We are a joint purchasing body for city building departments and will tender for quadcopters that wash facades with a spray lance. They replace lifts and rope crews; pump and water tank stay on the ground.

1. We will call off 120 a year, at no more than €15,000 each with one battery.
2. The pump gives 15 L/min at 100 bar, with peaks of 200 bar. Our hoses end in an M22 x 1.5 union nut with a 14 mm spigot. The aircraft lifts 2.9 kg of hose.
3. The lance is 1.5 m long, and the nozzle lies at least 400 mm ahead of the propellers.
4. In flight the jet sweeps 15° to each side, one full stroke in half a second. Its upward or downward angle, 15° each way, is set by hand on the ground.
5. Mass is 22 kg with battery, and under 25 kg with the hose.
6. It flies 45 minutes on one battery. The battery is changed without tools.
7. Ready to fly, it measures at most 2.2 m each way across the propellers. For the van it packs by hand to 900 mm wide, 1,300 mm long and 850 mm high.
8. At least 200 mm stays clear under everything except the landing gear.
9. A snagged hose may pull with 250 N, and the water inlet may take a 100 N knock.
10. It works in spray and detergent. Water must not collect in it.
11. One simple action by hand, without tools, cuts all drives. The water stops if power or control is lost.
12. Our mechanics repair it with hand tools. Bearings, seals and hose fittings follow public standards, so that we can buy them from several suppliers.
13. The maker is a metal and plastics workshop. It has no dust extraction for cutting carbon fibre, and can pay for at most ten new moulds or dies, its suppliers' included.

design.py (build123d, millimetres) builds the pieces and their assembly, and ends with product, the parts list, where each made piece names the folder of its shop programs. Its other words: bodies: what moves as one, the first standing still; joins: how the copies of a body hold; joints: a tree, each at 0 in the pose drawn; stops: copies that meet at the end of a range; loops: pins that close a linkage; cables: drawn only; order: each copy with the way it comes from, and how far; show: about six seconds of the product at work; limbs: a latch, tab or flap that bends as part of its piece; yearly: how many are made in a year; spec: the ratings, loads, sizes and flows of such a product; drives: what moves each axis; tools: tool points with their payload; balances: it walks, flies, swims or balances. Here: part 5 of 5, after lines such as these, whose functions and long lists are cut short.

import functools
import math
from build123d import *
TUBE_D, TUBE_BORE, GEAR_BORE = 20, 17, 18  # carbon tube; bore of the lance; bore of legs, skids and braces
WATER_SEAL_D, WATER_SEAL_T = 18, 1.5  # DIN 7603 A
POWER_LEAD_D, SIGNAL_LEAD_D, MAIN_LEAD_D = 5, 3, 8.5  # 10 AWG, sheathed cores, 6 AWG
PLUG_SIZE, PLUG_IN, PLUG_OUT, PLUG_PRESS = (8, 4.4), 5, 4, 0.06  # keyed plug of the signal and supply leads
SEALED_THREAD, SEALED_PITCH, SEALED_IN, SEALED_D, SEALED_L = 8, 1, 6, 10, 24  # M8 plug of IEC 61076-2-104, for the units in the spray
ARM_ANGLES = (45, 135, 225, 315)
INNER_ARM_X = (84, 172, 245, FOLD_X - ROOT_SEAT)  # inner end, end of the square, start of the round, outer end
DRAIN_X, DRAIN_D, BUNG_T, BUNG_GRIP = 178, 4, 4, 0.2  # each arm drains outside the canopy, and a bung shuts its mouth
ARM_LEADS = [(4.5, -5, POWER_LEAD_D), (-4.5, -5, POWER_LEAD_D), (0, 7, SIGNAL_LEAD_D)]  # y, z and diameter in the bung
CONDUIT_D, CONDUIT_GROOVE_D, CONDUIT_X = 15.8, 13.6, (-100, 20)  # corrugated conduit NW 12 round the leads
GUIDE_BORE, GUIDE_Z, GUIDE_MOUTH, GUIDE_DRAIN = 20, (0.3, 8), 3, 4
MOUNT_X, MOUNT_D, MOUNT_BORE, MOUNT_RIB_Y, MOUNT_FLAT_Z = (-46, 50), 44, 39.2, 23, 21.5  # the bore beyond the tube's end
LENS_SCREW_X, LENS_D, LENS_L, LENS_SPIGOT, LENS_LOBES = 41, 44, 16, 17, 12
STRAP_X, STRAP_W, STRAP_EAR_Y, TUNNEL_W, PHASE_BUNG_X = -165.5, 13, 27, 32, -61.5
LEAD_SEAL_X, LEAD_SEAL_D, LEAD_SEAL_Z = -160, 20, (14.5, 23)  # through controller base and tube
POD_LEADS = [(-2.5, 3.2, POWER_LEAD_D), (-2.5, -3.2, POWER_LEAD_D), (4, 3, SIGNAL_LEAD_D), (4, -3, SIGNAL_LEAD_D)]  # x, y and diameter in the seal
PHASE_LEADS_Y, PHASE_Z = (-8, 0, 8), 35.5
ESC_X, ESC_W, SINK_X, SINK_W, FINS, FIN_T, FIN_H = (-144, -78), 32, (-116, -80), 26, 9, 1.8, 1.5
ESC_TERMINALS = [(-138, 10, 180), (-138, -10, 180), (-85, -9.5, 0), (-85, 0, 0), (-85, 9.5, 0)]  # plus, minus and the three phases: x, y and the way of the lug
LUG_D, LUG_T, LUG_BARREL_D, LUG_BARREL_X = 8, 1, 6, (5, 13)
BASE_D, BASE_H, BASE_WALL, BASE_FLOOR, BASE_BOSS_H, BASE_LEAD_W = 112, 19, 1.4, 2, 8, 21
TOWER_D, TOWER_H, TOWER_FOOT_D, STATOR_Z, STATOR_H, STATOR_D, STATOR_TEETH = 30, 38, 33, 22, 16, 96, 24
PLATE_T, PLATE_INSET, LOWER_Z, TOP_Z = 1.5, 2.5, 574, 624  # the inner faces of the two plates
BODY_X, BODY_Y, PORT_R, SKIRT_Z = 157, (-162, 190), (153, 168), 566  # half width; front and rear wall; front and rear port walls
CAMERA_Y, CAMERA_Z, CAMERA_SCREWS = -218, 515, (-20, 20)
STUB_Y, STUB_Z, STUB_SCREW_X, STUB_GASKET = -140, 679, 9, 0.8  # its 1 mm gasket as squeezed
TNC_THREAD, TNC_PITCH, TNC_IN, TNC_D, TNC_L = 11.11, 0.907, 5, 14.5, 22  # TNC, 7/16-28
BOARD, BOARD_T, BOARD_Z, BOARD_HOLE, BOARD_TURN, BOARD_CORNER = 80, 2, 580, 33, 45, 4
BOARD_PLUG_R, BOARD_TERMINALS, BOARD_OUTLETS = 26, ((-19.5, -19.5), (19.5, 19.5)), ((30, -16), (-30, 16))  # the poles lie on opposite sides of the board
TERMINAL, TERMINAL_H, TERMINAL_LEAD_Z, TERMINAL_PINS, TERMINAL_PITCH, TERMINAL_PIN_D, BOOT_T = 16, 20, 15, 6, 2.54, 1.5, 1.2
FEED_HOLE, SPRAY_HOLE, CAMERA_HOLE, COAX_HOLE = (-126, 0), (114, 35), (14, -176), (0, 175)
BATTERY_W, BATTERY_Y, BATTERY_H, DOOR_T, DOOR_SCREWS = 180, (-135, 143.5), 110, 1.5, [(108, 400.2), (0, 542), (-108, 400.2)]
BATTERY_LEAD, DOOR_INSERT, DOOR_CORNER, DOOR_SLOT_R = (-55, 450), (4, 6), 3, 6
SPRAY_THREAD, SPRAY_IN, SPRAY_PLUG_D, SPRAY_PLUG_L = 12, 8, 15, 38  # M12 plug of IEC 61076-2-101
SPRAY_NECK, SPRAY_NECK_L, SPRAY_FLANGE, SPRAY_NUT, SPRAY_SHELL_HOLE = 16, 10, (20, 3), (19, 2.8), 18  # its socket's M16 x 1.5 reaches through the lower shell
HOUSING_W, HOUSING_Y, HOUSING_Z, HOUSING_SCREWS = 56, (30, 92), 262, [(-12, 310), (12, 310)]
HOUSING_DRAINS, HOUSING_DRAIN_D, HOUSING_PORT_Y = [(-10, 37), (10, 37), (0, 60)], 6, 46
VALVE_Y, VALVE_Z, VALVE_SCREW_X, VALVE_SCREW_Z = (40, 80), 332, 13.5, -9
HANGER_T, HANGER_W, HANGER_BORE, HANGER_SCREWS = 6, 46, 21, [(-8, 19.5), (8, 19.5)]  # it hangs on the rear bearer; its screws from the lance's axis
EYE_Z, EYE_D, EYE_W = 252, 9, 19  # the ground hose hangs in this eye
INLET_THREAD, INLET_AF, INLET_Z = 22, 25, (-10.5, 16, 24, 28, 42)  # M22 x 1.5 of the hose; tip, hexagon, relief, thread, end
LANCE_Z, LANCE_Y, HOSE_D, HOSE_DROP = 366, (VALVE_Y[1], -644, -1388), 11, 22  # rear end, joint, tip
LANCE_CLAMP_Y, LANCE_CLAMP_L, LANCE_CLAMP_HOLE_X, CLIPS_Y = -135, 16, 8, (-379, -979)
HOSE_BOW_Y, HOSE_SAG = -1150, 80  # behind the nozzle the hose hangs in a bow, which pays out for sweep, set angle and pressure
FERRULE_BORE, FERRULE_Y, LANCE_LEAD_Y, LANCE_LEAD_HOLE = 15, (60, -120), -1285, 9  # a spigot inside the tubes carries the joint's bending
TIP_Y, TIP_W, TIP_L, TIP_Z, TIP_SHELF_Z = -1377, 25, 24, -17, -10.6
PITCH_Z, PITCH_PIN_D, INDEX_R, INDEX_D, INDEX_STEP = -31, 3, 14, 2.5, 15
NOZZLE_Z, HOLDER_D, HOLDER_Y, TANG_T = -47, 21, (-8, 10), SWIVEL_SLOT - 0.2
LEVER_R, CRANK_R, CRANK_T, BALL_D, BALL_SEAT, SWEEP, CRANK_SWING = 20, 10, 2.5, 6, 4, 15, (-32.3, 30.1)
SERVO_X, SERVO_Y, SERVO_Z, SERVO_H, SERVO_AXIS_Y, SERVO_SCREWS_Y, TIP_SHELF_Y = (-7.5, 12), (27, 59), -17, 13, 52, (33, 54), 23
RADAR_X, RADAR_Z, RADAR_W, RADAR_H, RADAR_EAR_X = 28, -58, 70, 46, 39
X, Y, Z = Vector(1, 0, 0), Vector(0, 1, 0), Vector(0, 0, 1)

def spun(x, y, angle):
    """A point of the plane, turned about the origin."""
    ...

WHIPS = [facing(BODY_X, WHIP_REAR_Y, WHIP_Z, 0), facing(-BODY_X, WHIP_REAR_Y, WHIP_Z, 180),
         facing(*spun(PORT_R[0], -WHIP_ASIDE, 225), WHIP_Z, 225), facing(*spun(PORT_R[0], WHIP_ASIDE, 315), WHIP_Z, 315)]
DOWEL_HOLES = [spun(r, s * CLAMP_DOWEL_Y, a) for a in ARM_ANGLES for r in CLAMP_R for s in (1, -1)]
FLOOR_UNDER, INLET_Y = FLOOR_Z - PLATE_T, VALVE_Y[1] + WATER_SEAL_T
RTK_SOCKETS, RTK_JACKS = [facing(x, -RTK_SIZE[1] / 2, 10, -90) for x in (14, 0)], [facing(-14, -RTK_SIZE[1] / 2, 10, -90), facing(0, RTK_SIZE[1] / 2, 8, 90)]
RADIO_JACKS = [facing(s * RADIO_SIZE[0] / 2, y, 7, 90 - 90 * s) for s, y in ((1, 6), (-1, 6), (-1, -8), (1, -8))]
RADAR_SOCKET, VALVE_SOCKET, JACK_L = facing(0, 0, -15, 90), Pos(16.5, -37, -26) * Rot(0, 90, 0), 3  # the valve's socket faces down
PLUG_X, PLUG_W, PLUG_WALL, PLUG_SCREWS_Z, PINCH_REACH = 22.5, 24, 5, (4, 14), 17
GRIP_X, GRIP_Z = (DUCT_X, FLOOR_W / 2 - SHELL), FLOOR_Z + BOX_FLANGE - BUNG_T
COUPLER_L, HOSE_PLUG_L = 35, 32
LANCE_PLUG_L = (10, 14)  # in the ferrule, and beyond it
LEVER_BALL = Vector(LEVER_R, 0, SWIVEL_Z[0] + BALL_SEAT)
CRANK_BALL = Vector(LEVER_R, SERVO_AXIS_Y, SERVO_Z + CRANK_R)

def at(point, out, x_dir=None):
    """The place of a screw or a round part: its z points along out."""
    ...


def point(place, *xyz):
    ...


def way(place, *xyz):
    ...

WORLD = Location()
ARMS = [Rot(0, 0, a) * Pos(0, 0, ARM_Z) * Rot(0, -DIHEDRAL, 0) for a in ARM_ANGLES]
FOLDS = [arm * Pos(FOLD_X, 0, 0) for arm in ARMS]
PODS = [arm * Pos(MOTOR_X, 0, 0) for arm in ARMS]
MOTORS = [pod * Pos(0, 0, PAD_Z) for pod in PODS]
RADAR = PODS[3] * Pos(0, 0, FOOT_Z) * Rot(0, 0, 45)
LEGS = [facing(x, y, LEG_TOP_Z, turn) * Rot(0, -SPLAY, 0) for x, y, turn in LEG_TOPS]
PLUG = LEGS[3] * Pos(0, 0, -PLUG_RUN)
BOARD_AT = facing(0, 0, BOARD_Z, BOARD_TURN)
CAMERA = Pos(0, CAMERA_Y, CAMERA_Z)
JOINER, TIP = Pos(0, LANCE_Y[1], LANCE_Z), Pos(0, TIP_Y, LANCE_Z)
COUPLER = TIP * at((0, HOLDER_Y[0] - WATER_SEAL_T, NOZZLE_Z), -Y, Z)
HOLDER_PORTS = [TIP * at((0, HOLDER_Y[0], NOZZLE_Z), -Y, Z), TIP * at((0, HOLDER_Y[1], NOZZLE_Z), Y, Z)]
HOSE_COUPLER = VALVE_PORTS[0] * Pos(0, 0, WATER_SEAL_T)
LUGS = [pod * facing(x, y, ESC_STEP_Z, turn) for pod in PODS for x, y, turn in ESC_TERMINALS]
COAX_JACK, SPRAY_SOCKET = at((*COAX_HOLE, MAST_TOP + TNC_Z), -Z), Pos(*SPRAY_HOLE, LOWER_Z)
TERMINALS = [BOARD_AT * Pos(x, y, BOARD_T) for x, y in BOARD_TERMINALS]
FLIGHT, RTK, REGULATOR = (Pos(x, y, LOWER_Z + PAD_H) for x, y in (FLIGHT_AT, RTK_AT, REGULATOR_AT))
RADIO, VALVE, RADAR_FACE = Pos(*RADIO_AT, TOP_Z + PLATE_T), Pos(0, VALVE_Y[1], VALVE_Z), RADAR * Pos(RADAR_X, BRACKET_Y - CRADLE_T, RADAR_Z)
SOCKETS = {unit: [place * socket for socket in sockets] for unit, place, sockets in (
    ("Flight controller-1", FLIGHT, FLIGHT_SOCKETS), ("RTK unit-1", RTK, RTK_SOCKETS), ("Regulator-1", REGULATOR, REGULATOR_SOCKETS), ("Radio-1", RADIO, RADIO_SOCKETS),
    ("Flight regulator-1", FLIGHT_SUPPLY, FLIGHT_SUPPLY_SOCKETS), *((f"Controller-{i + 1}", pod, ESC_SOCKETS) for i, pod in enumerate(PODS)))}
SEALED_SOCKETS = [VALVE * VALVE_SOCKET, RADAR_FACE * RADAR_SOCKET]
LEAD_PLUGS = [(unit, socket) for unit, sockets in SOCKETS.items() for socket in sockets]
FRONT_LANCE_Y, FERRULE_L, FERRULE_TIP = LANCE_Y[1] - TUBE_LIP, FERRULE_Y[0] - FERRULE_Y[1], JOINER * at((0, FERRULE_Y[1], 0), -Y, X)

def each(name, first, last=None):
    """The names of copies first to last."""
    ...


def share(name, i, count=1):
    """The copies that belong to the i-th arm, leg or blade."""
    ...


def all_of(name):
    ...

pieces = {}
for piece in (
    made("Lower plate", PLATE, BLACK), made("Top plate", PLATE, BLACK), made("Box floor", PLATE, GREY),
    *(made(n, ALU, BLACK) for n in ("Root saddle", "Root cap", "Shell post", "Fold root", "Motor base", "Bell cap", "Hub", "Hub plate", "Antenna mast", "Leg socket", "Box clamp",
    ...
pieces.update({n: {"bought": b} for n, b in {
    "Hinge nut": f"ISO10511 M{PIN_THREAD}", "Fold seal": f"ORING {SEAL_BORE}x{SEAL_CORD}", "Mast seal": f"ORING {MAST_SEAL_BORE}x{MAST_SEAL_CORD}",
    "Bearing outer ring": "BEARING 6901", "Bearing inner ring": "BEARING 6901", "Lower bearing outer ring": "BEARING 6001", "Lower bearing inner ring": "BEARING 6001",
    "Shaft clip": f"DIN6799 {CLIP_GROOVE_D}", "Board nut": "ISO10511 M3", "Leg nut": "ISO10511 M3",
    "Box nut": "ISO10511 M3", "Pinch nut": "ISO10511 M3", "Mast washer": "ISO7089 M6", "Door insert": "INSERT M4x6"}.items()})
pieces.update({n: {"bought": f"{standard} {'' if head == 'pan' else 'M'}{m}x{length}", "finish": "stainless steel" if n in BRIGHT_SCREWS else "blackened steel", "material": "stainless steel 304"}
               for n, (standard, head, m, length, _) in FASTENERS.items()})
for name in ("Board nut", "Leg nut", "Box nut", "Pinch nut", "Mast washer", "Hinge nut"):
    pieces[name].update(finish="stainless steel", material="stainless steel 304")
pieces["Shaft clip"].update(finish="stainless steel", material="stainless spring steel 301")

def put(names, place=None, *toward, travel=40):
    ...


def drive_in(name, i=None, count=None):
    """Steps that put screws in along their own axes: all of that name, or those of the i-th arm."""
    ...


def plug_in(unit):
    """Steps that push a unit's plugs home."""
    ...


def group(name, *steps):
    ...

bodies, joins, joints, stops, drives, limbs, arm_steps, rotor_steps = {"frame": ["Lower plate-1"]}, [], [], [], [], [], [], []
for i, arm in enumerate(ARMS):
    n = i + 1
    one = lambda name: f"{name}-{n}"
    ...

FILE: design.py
bodies["arm 4"] += ["Radar bracket-1", "Radar cradle-1", "Radar-1", "Sealed plug-2", *all_of("Bracket screw"), *all_of("Cradle screw"), *all_of("Radar screw")]
bodies.update({"camera": ["Camera head-1"], "swivel": ["Swivel-1", "Pivot bush-1", "Pitch pin-1", "Stop pin-1", "Link ball-1", "Ball screw-1"],
               "nozzle": ["Nozzle holder-1", "Coupler-1", "Nozzle-1", "Hose end-1", *each("Holder seal", 1, 2)],
               "ring pin": ["Ring pin-1"], "crank": ["Servo crank-1", "Link ball-2", "Ball screw-2"], "link": ["Link-1"]})
joints += [
    {"name": "camera tilt", "type": "hinge", "on": "frame", "moves": "camera", "at": point(CAMERA, 0, 0, 0), "axis": [-1, 0, 0], "range": [-90, 25]},
    {"name": "sweep servo", "type": "hinge", "on": "frame", "moves": "crank", "at": point(TIP, 0, SERVO_AXIS_Y, SERVO_Z), "axis": [1, 0, 0], "range": list(CRANK_SWING)},
    {"name": "sweep link", "type": "ball", "on": "crank", "moves": "link", "at": point(TIP, *CRANK_BALL), "axis": [1, 0, 0], "range": {"tilt": [-10, 10], "lean": [-10, 10], "turn": [-60, 60]}},
    {"name": "nozzle sweep", "type": "hinge", "on": "frame", "moves": "swivel", "at": point(TIP, 0, 0, TIP_Z), "axis": [0, 0, 1], "range": [-SWEEP, SWEEP]},
    {"name": "ring pin", "type": "slide", "on": "swivel", "moves": "ring pin", "at": point(TIP, 0, INDEX_R, PITCH_Z), "axis": [-1, 0, 0], "range": [0, 32], "comes_out": True},
    {"name": "nozzle angle", "type": "hinge", "on": "swivel", "moves": "nozzle", "at": point(TIP, 0, 0, PITCH_Z), "axis": [-1, 0, 0], "range": [-INDEX_STEP, INDEX_STEP],
     "after": {"ring pin": 32}, "holds_by": ["Ring pin-1", "Nozzle holder-1"]}]
stops += [{"joint": "nozzle angle", "at": s * INDEX_STEP, "between": ["Nozzle holder-1", "Swivel-1"]} for s in (-1, 1)] + [{"joint": "ring pin", "at": 0, "between": ["Ring pin-1", "Swivel-1"]}]
stops += [{"joint": "nozzle sweep", "at": s * SWEEP, "between": ["Stop pin-1", "Tip clamp-1"]} for s in (-1, 1)]
drives += [{"joint": "camera tilt", "by": ["Camera mount-1", "Camera head-1"], "rated": 0.02, "peak": 0.04, "speed": 90, "brake": False},
           {"joint": "sweep servo", "by": ["Servo case-1", "Servo crank-1"], "rated": 0.5, "peak": 1, "speed": 300, "brake": False}]
for i in range(4):
    joins += [[f"Box clamp-{i + 1}", f"Leg-{i + 1}", "clamp"], [f"Foot sleeve-{i + 1}", f"Skid-{i // 2 + 1}", "press"],
              [f"Tee-{i + 1}", f"Leg-{i + 1}", "clamp"], [f"Tee-{i + 1}", f"Skid-{i // 2 + 1}", "clamp"], [f"Tee-{i + 5}", f"Leg-{i + 1}", "clamp"], [f"Tee-{i + 5}", f"Brace-{i // 2 + 1}", "clamp"]]
BOARD_PARTS = [*each("Arm plug", 1, 4), *each("Arm fuse", 1, 4), *each("Battery terminal", 1, 2), *each("Regulator plug", 1, 2)]
DOWELS = each("Saddle dowel", 1, len(DOWEL_HOLES))
MODULES, DOOR_PARTS = ["Flight controller-1", "RTK unit-1", "Regulator-1"], ["Door trim-1", *each("Door pad", 1, 2)]
joins += [*([c, "Power board-1", "solder"] for c in BOARD_PARTS), *([f"Terminal boot-{k}", f"Battery terminal-{k}", "press"] for k in (1, 2)),
          *([f"Lead plug-{k + 1}", unit, "press"] for k, (unit, _) in enumerate(LEAD_PLUGS)), ["Lead grip-1", "Box cover-1", "press"],
          *([c, f"Root saddle-{k // 2 + 1}", "press"] for k, c in enumerate(DOWELS)),
          *([c, "Lower plate-1", "glue"] for c in each("Damping pad", 1, 3)),
          *([module, c, "glue"] for module, c in zip(MODULES, each("Damping pad", 1, 3))), *([c, "Box door-1", "glue"] for c in DOOR_PARTS), ["Mast seal-1", "Antenna mast-1", "press"],
          *([c, "Box cover-1", "press"] for c in each("Door insert", 1, 3)),  # melted in with a hot tip
          ["Nozzle-1", "Coupler-1", "snap"], ["Hose plug-1", "Coupler-2", "snap"],  # a coupler's balls lock its plug, and its sleeve frees it
          ["Plug holder-1", "Leg-4", "clamp"], *([c, "Rear lance-1", "clamp"] for c in ("Lance clamp-1", *each("Lance bearer", 1, 2))),
          ["Lance joiner-1", "Rear lance-1", "glue"], ["Ferrule-1", "Rear lance-1", "glue"], ["Lance plug-1", "Ferrule-1", "glue"], ["Hose clip-1", "Rear lance-1", "clamp"], ["Hose clip-2", "Front lance-1", "clamp"],
          ["Tip clamp-1", "Front lance-1", "glue"], ["Pitch pin-1", "Swivel-1", "press"], ["Stop pin-1", "Swivel-1", "press"], ["Pivot bush-1", "Swivel-1", "press"]]

UP, DOWN, FRONT, REAR = ((WORLD, *v) for v in ((0, 0, 1), (0, 0, -1), (0, -1, 0), (0, 1, 0)))
gear_steps = []
for side in (0, 1):
    a, b, leg = 2 * side, 2 * side + 1, LEGS[2 * side]
    pair = lambda name, shift=0: [f"{name}-{a + 1 + shift}", f"{name}-{b + 1 + shift}"]
    gear_steps += [
        group(f"brace {side + 1}", put(f"Brace-{side + 1}"), put(f"Tee-{a + 5}", *FRONT), put(f"Tee-{b + 5}", *REAR)),
        group(f"gear {side + 1}", put(f"Skid-{side + 1}"), put(f"Tee-{a + 1}", *FRONT, travel=220), put(f"Tee-{b + 1}", *REAR, travel=220), put(f"Foot sleeve-{a + 1}", *FRONT, travel=160),
              put(f"Foot sleeve-{b + 1}", *REAR, travel=160), put(pair("Leg"), leg, 0, 0, 1), *drive_in("Tee screw", side, 4), put(pair("Box clamp"), leg, 0, 0, 1, travel=180),
              *drive_in("Box clamp screw", side, 2), put(f"@brace {side + 1}", leg, 0, 0, 1, travel=120), *drive_in("Tee screw", side + 2, 4),
              *([put("Plug holder-1", leg, 0, 0, 1, travel=80), *drive_in("Holder pinch screw"), put("Pinch nut-1", PLUG, -1, 0, 0, travel=10)] if side else [])),
        put(f"@gear {side + 1}", leg, 0, 0, -1), *drive_in("Leg bolt", side, 2), put(f"Leg nut-{a + 1}", *REAR, travel=10), put(f"Leg nut-{b + 1}", *FRONT, travel=10)]

order = [
    put("Lower plate-1"), *(group(f"saddle {k + 1}", put(f"Root saddle-{k + 1}"), put(share("Saddle dowel", k, 2), *DOWN, travel=10)) for k in range(8)),
    *(put(f"@saddle {k + 1}", *UP) for k in range(8)), *drive_in("Saddle screw"), put(each("Antenna socket", 1, 4), *UP), *drive_in("Antenna socket screw"),
    put("Spray socket-1", *UP), put("Spray nut-1", *DOWN, travel=15),
    put(["Grommet-1", "Feed grommet-1", *each("Damping pad", 1, 3)], *UP), put(MODULES, *UP), *(step for module in MODULES for step in plug_in(module)),
    group("board", put("Power board-1"), put(BOARD_PARTS, *UP)), *drive_in("Board screw"), put(each("Board spacer", 1, 4), *UP), put("@board", *UP), put(each("Board nut", 1, 4), *UP),
    put(each("Terminal boot", 1, 2), *UP),
    put(each("Shell post", 1, 8), *UP), put("Lower shell-1", *DOWN), *drive_in("Post foot screw"),
    *(put(f"Leg socket-{i + 1}", leg, 0, 0, -1) for i, leg in enumerate(LEGS)), *drive_in("Socket screw"), *gear_steps,
    put("Battery plug-1", PLUG, 1, 0, 0), *drive_in("Plug screw"), put("Spray plug-1", *DOWN, travel=SPRAY_IN + 4),
    *arm_steps, put(each("Root cap", 1, 8), *UP),
    group("top plate", put("Top plate-1"), put(["Antenna mast-1", "Radio-1", "Flight regulator-1", "Grommet-2"], *UP), put("Mast seal-1", *UP), put("Mast washer-1", *DOWN, travel=10), *drive_in("Mast screw"),
          *drive_in("Module screw")),
    put("@top plate", *UP), *drive_in("Root screw"), *drive_in("Post head screw"), *plug_in("Radio-1"), *plug_in("Flight regulator-1"),
    group("cover", put("Box cover-1"), put(["Left battery rail-1", "Right battery rail-1"], *DOWN), *drive_in("Rail screw"), put(each("Door insert", 1, 3), *REAR), put("Lead grip-1", *DOWN, travel=10)),
    group("box", put("Box floor-1"), put(each("Box beam", 1, 2), *UP), put(each("Lance bearer", 1, 2), *DOWN), *drive_in("Inner bearer screw"), *drive_in("Outer bearer screw"),
          put("Valve hanger-1", *REAR), *drive_in("Hanger screw"), put("Lance clamp-1", *DOWN), *drive_in("Lance clamp screw"), put("Valve-1", *FRONT), *drive_in("Valve screw"),
          put("Sealed plug-1", *DOWN, travel=SEALED_IN + 4), put("Valve seal-1", *FRONT), put("Coupler-2", *FRONT), put("Valve seal-2", *REAR), put("Inlet-1", *REAR),
          put("@cover", *UP), *drive_in("Box screw"), put(each("Box nut", 1, 5), *DOWN, travel=10)),
    put("@box", *DOWN, travel=200), *drive_in("Beam screw"),

    group("canopy", put("Canopy-1"), put("Stub gasket-1", *UP), put("Stub antenna-1", *UP), *drive_in("Stub screw")),
    put("@canopy", *UP, travel=160), put("Nose-1", *UP), *drive_in("Canopy screw"),
    put("Coax grommet-1", *UP),  # it closes round the coax, once the plug has come up through the canopy's hole
    put("Mushroom antenna-1", *UP), put("Coax plug-1", *DOWN, travel=TNC_IN + 2),
    *(put(f"Whip antenna-{i + 1}", whip, 1, 0, 0, travel=15) for i, whip in enumerate(WHIPS)),
    put(["Camera mount-1", "Camera head-1", "Camera dome-1"], *DOWN), *drive_in("Nose screw"),
    put("Radar bracket-1", RADAR, 0, 0, -1), *drive_in("Bracket screw"), put("Radar cradle-1", RADAR, 0, -1, 0), *drive_in("Cradle screw"), put("Radar-1", RADAR, 0, -1, 0), *drive_in("Radar screw"),
    put("Sealed plug-2", SEALED_SOCKETS[1], 1, 0, 0, travel=SEALED_IN + 4),
    put("Rear lance-1", *FRONT, travel=240), *drive_in("Lance pinch screw"), put("Valve housing-1", *DOWN, travel=160), *drive_in("Housing screw"),
    put("Hose clip-1", *FRONT, travel=290), *drive_in("Clip screw", 0, 1),
    put("Pinch nut-2", WORLD, -1, 0, 0, travel=10), put("Lance joiner-1", *FRONT, travel=60), put("Ferrule-1", *FRONT, travel=100), put("Lance plug-1", *FRONT),
    group("swivel", put("Swivel-1"), put("Pivot bush-1", *DOWN, travel=25), put("Stop pin-1", *UP, travel=10)),
    group("front lance", put("Front lance-1"), put("Hose clip-2", *REAR, travel=350), *drive_in("Clip screw", 1, 1), put("Pinch nut-3", WORLD, -1, 0, 0, travel=10),
          put("Tip clamp-1", *FRONT, travel=80), put("Pivot washer-1", *DOWN), put("@swivel", *DOWN), put("Pivot screw-1", *DOWN, travel=25),
          put(["Servo case-1", "Servo crank-1"], WORLD, 1, 0, 0), *drive_in("Servo screw"),
          put(["Link-1", *each("Link ball", 1, 2)], WORLD, 1, 0, 1, travel=20), *drive_in("Ball screw"),
          group("holder", put("Nozzle holder-1"), put("Holder seal-1", *FRONT), put("Coupler-1", *FRONT), put("Holder seal-2", *REAR), put("Hose end-1", *REAR)),
          put("@holder", *DOWN), put("Pitch pin-1", WORLD, -1, 0, 0, travel=30),
          put("Ring pin-1", WORLD, -1, 0, 0)),
    put("@front lance", *FRONT, travel=150), put("Plunger-1", WORLD, -1, 0, 0), put(["Hose plug-1", "Nozzle-1"], *FRONT),
    *rotor_steps, put("Battery-1", *REAR, travel=300), group("door", put("Box door-1"), put("Door trim-1", *DOWN, travel=80), put(DOOR_PARTS[1:], *FRONT)), put("@door", *REAR),
    put(each("Door screw", 1, 3), *REAR)]


def via(body, place, where, toward):
    return [body, point(place, *where), way(place, *toward)]


def fixed(where, toward):
    return via("frame", WORLD, where, toward)


def cable(d, colour, *through):
    return {"d": d, "finish": f"{colour} rubber", "through": list(through)}


def coil(place, start, length, radius, turns, angle):
    """A lead that lies in a coil about the x of a place."""
    twist = 2 * math.pi * turns * radius / length
    return [via("frame", place, (start + length * k / (4 * turns), *spun(radius, 0, angle + 90 * k)), (1, *spun(0, twist if 0 < k < 4 * turns else twist / 2, angle + 90 * k)))
            for k in range(4 * turns + 1)]


def through_arm(i, y, z):
    """From the bung, which anchors it, across the fold inside the conduit. Behind the conduit it lies in a coil, which pays out the 75 mm that the fold takes."""
    angle, (start, end) = math.degrees(math.atan2(z, y)), CONDUIT_X
    bung, bundled = [via("frame", ARMS[i], (INNER_ARM_X[0] + x, y, z), X) for x in (0, BUNG_T)], spun(3.4, 0, angle)
    return [*bung, *coil(ARMS[i], INNER_ARM_X[0] + 18, 130, 13, 3, angle), via("frame", FOLDS[i], (start, *bundled), X), via(f"arm {i + 1}", FOLDS[i], (end, *bundled), X)]


def up_to_controller(i, k, start):
    """From a place in the tube through the k-th hole of the lead seal."""
    x, y, _ = POD_LEADS[k]
    return [via(f"arm {i + 1}", PODS[i], where, toward) for where, toward in (*start, *(((LEAD_SEAL_X + x, y, z), Z) for z in LEAD_SEAL_Z))]


def at_lug(i, k, toward):
    """The mouth of the lug on the k-th terminal of a controller."""
    return via(f"arm {i + 1}", LUGS[i * len(ESC_TERMINALS) + k], (LUG_BARREL_X[1], 0, LUG_BARREL_D / 2), toward)


def out_to_camera(k):
    """The k-th of its three leads, through the canopy's notch and the grommet under the nose."""
    x, (u, v) = CAMERA_HOLE[0] + (k - 1) * (SIGNAL_LEAD_D + 0.2), spun(2, 0, 210 - 120 * k)
    return [fixed((x, BODY_Y[0], LOWER_Z + 2.7), -Y), fixed((CAMERA_HOLE[0] + u, CAMERA_HOLE[1] + v, LOWER_Z), (0, -0.7, -1)), fixed((x, CAMERA_Y + 24, CAMERA_Z + 42), (0, -0.6, -1))]


def down_to_housing(y):
    """From the spray plug down the groove in the box's side, and under its floor."""
    x, y = sum(GRIP_X) / 2, SPRAY_HOLE[1] + y
    return [fixed((SPRAY_HOLE[0], y, LOWER_Z - SPRAY_NECK_L - SPRAY_PLUG_L), -Z), fixed((x, y, 470), -Z), fixed((x, y, GRIP_Z + BUNG_T), -Z), fixed((x, y, FLOOR_UNDER - 1), -Z), fixed((82, y + 6, 376), (-1, 0.2, 0))]


def out_of(unit, k):
    return via("frame", SOCKETS[unit + "-1"][k], (PLUG_OUT, 0, 0), X)


def into(unit, k, n=1, body="frame"):
    return via(body, SOCKETS[f"{unit}-{n}"][k], (PLUG_OUT, 0, 0), -X)


def into_jack(place):
    return via("frame", place, (JACK_L, 0, 0), -X)


# Supply rails
#   46 to 62 V from the battery, 52 A in hover and 217 A for seconds (4 x 2,500 W at 46 V): its 150 A slow fuse, two 6 AWG leads to the 180 A anti-spark plug,
#     whose removal cuts all drives at rest (until then the handset's key stops them), and on to the 240 A terminals of the power board
#   46 to 62 V from the power board, 54 A at the peak for each rotor, which gives 120 N: a 60 A fuse on the board, a 60 A XT60 and a 10 AWG silicone pair to the terminals of its 80 A controller,
#     and from three more terminals the stator's 10 AWG phase leads (73 A at 7 N m); commutation is sensorless
#   46 to 62 V from the power board to each of the two regulators, through its own 5 A fuse that breaks 1,500 A (a short draws 1,240)
#   Each lead to the regulators and to the units below has all their cores in one sheath, and each outlet limits its own current
#   Flight regulator: 5 V, 2 A for flight controller and RTK unit; 12 V, 1 A for the radio. None of its leads leaves the canopy
#   Regulator: 12 V, 2 A for the camera, and for the valve on its switched output; 8.4 V, 3 A for the sweep servo; 5 V, 1 A as the flight controller's second supply
#   12 V, 0.5 A from each controller's short-proof outlet to its lamp, and on through a fuse in the lamp of arm 4 to the radar
#   Signals: one lead from the flight controller to each controller (throttle, motor cut, telemetry, and on a pair of its own the radar's CAN), and to camera, RTK unit and radio;
#     valve command, servo command and servo position in the regulator's lead, and on through the spray plug; the servo's four-core lead parts again at the lance's joint;
#     the camera's video by Ethernet to the radio; one lead from the battery (cells, temperature) by way of the plug (current) to the flight controller; coax to the six antennas
# Yaw: at the pump's 15 L/min the jet pushes with 35 N. On a stop of the sweep that is 12.3 N m, and the rotors can hold 13.3 in hover. A stroke takes 0.4 s, so that
#   even uncorrected the aircraft swings by 2 degrees. The valve is shut if the servo's position lags by 3 degrees or is lost, or if the heading is 5 degrees off
cables = [cable(HOSE_D, "black", via("frame", HOSE_COUPLER, (0, 0, COUPLER_L + HOSE_PLUG_L), Z), *(fixed((0, y, LANCE_Z - HOSE_DROP), -Y) for y in (-150, *CLIPS_Y)),
               fixed((0, HOSE_BOW_Y, LANCE_Z - HOSE_DROP - HOSE_SAG), -Y), via("nozzle", HOLDER_PORTS[1], (0, 0, WATER_SEAL_T + 36), -Z))]
for s, colour, terminal in ((1, "red", TERMINALS[1]), (-1, "black", TERMINALS[0])):
    apart, (_, y, z) = s * (MAIN_LEAD_D + 0.4) / 2, point(terminal, 0, 0, TERMINAL_LEAD_Z)
    cables += [cable(MAIN_LEAD_D, colour, fixed((BATTERY_LEAD[0] + apart, BATTERY_Y[1], BATTERY_LEAD[1] - 4), Y), fixed((-105, 186 + apart, 446), -X), fixed((-162 - apart, 116, 448), -Y),
                     via("frame", PLUG, (PLUG_X, 5.5 * s, -18), Z)),
               cable(MAIN_LEAD_D, colour, via("frame", PLUG, (PLUG_X, 5.5 * s, 22), Z), fixed((FEED_HOLE[0] + apart, 34 - apart, 555), -Y), fixed((FEED_HOLE[0] + apart, 0, 578), Z),
                     fixed((-96, 8 * s, 606 - 2 * s), (1, 0.3 * s, 0)), fixed((-30, y, z), X), fixed((-TERMINAL * 0.68, y, z), X))]
cables += [cable(SIGNAL_LEAD_D, "grey", fixed((BATTERY_LEAD[0], BATTERY_Y[1], BATTERY_LEAD[1] - 12), Y), fixed((-105, 186, 439), -X), fixed((-162, 116, 441), -Y), via("frame", PLUG, (PLUG_X - 5, 0, -18), Z)),
           cable(SIGNAL_LEAD_D, "grey", via("frame", PLUG, (PLUG_X + 5, 0, 22), Z), fixed((FEED_HOLE[0], 28, 547), -Y), fixed((FEED_HOLE[0], -7.5, 578), Z), fixed((-96, -22, 596), (1, -0.3, 0)),
                 fixed((-50, -38, 612), (1, -0.5, 0)), fixed((-14, -56, 596), (0.6, -0.6, -1)), into("Flight controller", 1))]
TO_ARMS = [[out_of("Flight controller", 7), fixed((22, -25, 612), Y)], [out_of("Flight controller", 4), fixed((-22, -25, 612), Y)],
           [out_of("Flight controller", 0), fixed((-32, -50, 601), (-1, 0.2, 0.4))], [out_of("Flight controller", 3), fixed((32, -50, 601), (1, 0.2, 0.4))]]
for i, angle in enumerate(ARM_ANGLES):
    body = f"arm {i + 1}"
    for k, colour in enumerate(("red", "black")):
        y = POD_LEADS[k][1]
        cables.append(cable(POWER_LEAD_D, colour, via("frame", Rot(0, 0, angle), (BOARD_PLUG_R + 26, y, BOARD_Z + 6), X), *through_arm(i, *ARM_LEADS[k][:2]),
                            *up_to_controller(i, k, [((-182, y, -5), X)]), at_lug(i, k, -X)))
    cables += [cable(SIGNAL_LEAD_D, "grey", *TO_ARMS[i], *through_arm(i, *ARM_LEADS[2][:2]), *up_to_controller(i, 2, [((-176, 9, 2), X)]), into("Controller", 0, i + 1, body)),
               cable(SIGNAL_LEAD_D, "black", *up_to_controller(i, 3, [((x, -3, 4), -X) for x in (MOUNT_X[1] - 1.6, ESC_X[0])]), into("Controller", 1, i + 1, body)),
               # the slit conduit is fast in the tongue and slides in the root: it shields the leads in the open fold, and pushes them back as the fold shuts
               cable(CONDUIT_D, "black", via("frame", FOLDS[i], (CONDUIT_X[0], 0, 0), X), via("frame", FOLDS[i], (-GUIDE_Z[1], 0, 0), X),
                     *(via(body, FOLDS[i], (x, 0, 0), X) for x in (GUIDE_Z[1], CONDUIT_X[1])))]
    cables += [cable(POWER_LEAD_D, "black", at_lug(i, 2 + k, X), *(via(body, PODS[i], (x, y, PHASE_Z), X) for x in (PHASE_BUNG_X, -BASE_D / 2)),
                     via(body, MOTORS[i], (-42, y, STATOR_Z - 3.5), (0.3, 0, 1))) for k, y in enumerate(PHASE_LEADS_Y)]
cables += [
    # the leads of radar and valve hang in a drip loop below their plugs
    cable(SIGNAL_LEAD_D, "black", via("arm 4", PODS[3], (MOUNT_X[1] - 1.6, 0, -4), -X), via("arm 4", PODS[3], (LENS_SCREW_X - 1, 0, -22), -Z), via("arm 4", RADAR, (35, -15, 5), Y),
          via("arm 4", RADAR, (36, -2, -8), (0, 0.4, -1)), via("arm 4", RADAR, (RADAR_X + 4, 28, RADAR_Z - 10), -Z), via("arm 4", RADAR, (RADAR_X, 14, RADAR_Z - 24), -Y),
          via("arm 4", SEALED_SOCKETS[1], (SEALED_L, 0, 0), -X)),
    cable(4, "red", via("frame", BOARD_AT, (*BOARD_OUTLETS[0], BOARD_T + 14), Z), fixed((50, 6, 611), X), into("Regulator", 0)),
    cable(4, "red", via("frame", BOARD_AT, (*BOARD_OUTLETS[1], BOARD_T + 14), Z), fixed((-31, -14, 616), (0, -0.4, 1)), fixed((-22, -44, 632), (0.3, -1, 0)), into("Flight regulator", 0)),
    cable(SIGNAL_LEAD_D, "black", out_of("Regulator", 1), fixed((42, -28, 614), (-1, -1, 0)), fixed((12, -55, 596), (-0.6, -0.6, -1)), into("Flight controller", 2)),
    cable(SIGNAL_LEAD_D, "red", out_of("Flight regulator", 3), fixed((-CAMERA_HOLE[0], -140, 626), (0, -1, -0.5)), fixed((-CAMERA_HOLE[0], -157, 602), -Z), into("Flight controller", 9)),
    cable(SIGNAL_LEAD_D, "red", out_of("Flight regulator", 1), fixed((10, 0, 632), Y), into("Radio", 0)),
    cable(SIGNAL_LEAD_D, "red", out_of("Flight regulator", 2), fixed((18, 0, 624), (0, 1, -0.2)), fixed((14, 62, 596), (0, 1, -0.6)), into("RTK unit", 0)),
    cable(SIGNAL_LEAD_D, "grey", out_of("Flight controller", 6), fixed((4, -36, 610), (0, 1, 0.2)), fixed((0, 36, 610), (0, 1, -0.2)), into("RTK unit", 1)),
    cable(SIGNAL_LEAD_D, "grey", out_of("Flight controller", 5), fixed((-8, -36, 611), (0, 1, 0.3)), fixed((-12, 56, 632), Y), into("Radio", 1)),
    cable(SIGNAL_LEAD_D, "grey", out_of("Flight controller", 8), *out_to_camera(1)),
    cable(SIGNAL_LEAD_D, "blue", out_of("Radio", 2), fixed((-2, 0, 624), (0, -1, -0.2)), fixed((0, -70, 614), -Y), fixed((5, -132, 606), (0, -1, -0.3)), fixed((7, -149, 589), -Z), *out_to_camera(0)),
    cable(SIGNAL_LEAD_D, "red", out_of("Regulator", 2), fixed((60, -19, 598), (-1, -0.6, 1)), fixed((44, -34, 618), (-1, -1, 0.3)), fixed((24, -70, 614), -Y), fixed((23, -132, 606), (0, -1, -0.3)),
          fixed((22, -149, 589), -Z), *out_to_camera(2)),
    cable(4, "black", out_of("Regulator", 3), fixed((*SPRAY_HOLE, LOWER_Z + SPRAY_FLANGE[1]), -Z)),
    cable(SIGNAL_LEAD_D, "black", *down_to_housing(1.4), fixed((HOUSING_W / 2 + 8, HOUSING_PORT_Y + 2, 374), (-1, 0, -0.1)), fixed((22.5, 50, 358), (0, 0.3, -1)), fixed((22, 62, 300), -Z),
          fixed((21.5, 62, 282), -Z), fixed((19, 52.5, 272), (-0.3, -1, 0)), via("frame", SEALED_SOCKETS[0], (SEALED_L, 0, 0), -X)),
    cable(2.5, "black", *down_to_housing(-1.5), fixed((HOUSING_W / 2, HOUSING_PORT_Y - 2, 372), (-1, 0.1, -0.3)), fixed((TUBE_D / 2, HOUSING_PORT_Y, LANCE_Z), (-1, -0.2, 0)),
          fixed((0, HOUSING_PORT_Y - 14, LANCE_Z), -Y), via("frame", FERRULE_TIP, (0, 0, -LANCE_PLUG_L[0]), Z)),
    # its coil lets the front lance be drawn off the ferrule, until the plug can be undone
    cable(2.5, "black", via("frame", FERRULE_TIP, (0, 0, LANCE_PLUG_L[1]), Z), *coil(FERRULE_TIP * Rot(0, -90, 0), LANCE_PLUG_L[1] + 15, 184, 5.5, 8, 0),
          via("frame", FERRULE_TIP, (0, 0, 230), Z), fixed((0, LANCE_LEAD_Y + 16, LANCE_Z), -Y), fixed((0, LANCE_LEAD_Y, LANCE_Z - 9), (0, -1, -1.4)), via("frame", TIP, (0, SERVO_Y[1], SERVO_Z), -Y)),
    # its service loop lets the canopy be lifted off, until its SMA plug can be undone
    cable(SIGNAL_LEAD_D, "black", fixed((0, STUB_Y, STUB_Z + STUB_GASKET), -Z), fixed((0, STUB_Y, 672), -Z), fixed((-26, -112, 658), (-1, 1, 0)),
          *coil(at((0, -40, 657), Y, -Z), 0, 12, 48, 1, 0),
          fixed((-17, 30, 620), (0, 1, -0.6)), into_jack(RTK * RTK_JACKS[0])),
    cable(4, "black", via("frame", COAX_JACK, (0, 0, TNC_L), Z), fixed((*COAX_HOLE, 606), -Z), into_jack(RTK * RTK_JACKS[1])),
]
for whip, jack in zip(WHIPS, RADIO_JACKS):
    s, rear = math.copysign(1, whip.position.X), whip.position.Y > 0
    cables.append(cable(2, "black", via("frame", whip, (-15, 0, 1), -X), fixed((s * 128, 50, 598), (-0.3 * s, -1, 0.5)) if rear else fixed((s * 122, -36, 600), (-0.5 * s, 1, 0.6)),
                        fixed((s * 112, 10 if rear else -6, 626), (-0.5 * s, 0, 1)), fixed((s * 72, 50 if rear else 42, 642), (-0.6 * s, 1, 0)), into_jack(RADIO * jack)))

SPIN = lambda turns: {f"rotor {n}": 360 * turns for n in (1, 2, 3, 4)}
product = {
    "name": "Facade cleaning spray quadcopter",
    "yearly": 120,
    "pieces": pieces,
    "bodies": bodies,
    "joins": joins,
    "joints": joints,
    "stops": stops,
    "loops": [{"between": ["link", "swivel"], "type": "ball", "at": point(TIP, *LEVER_BALL), "axis": [0, 0, 1]}],
    "limbs": limbs,
    "drives": drives,
    "tools": [{"on": "Valve hanger-1", "at": [0, VALVE_Y[1] + HANGER_T / 2, EYE_Z], "payload_kg": 2.9}, {"on": "Nozzle-1", "at": point(COUPLER, 0, 0, 50), "payload_kg": 0}],
    "balances": True,  # it flies
    "cables": cables,
    "order": order,
    "show": [{"move": {**SPIN(2), "camera tilt": -60}, "seconds": 1.2},
             *({"move": {**SPIN(3 + k), "sweep servo": CRANK_SWING[k % 2], "camera tilt": -50 + 8 * k}, "seconds": 0.4, "steady": True} for k in range(10)),
             {"move": {**SPIN(13), "sweep servo": 0, "camera tilt": 10}, "seconds": 0.4, "steady": True},
             {"move": {**SPIN(14), "camera tilt": 0}, "seconds": 0.6}],
    "spec": {"grams": 22000, "volts": 62.3, "watts": 2800, "run_hours": 0.75,
             "mates": [["Inlet-1", "M22x1.5"]],
             "loads": [{"on": "Nozzle-1", "newtons": 50, "way": [0, 1, 0]}, *({"on": f"Motor base-{n}", "newtons": 110, "way": [0, 0, 1]} for n in (1, 2, 3, 4)),
                       {"on": "Valve hanger-1", "newtons": 250, "way": [0, 0, -1], "at": [0, VALVE_Y[1] + HANGER_T / 2, EYE_Z - EYE_D / 2]},  # a snagged hose takes the spare thrust
                       {"on": "Inlet-1", "newtons": 100, "way": [0, 0, -1]}, {"in": "Inlet-1", "bar": 200}, {"in": "Nozzle holder-1", "bar": 200}],
             # the hose under pressure and the pivot's friction ask 0.7 N m of the swivel
             "work": [{"drive": "sweep servo", "by": "motor", "out": "nozzle sweep", "travel": 2 * SWEEP, "newtons": 700, "rated": 500}],
             "flows": [{"of": "water", "bar": 100, "in": [0, INLET_Y + INLET_Z[-1] - 3, VALVE_Z], "out": point(HOSE_COUPLER, 0, 0, COUPLER_L + HOSE_PLUG_L - 3), "bore": 5},
                       {"of": "water", "bar": 100, "in": point(TIP, 0, HOLDER_Y[1] + 33, NOZZLE_Z), "out": point(COUPLER, 0, 0, 47), "bore": 1.4}]},
}
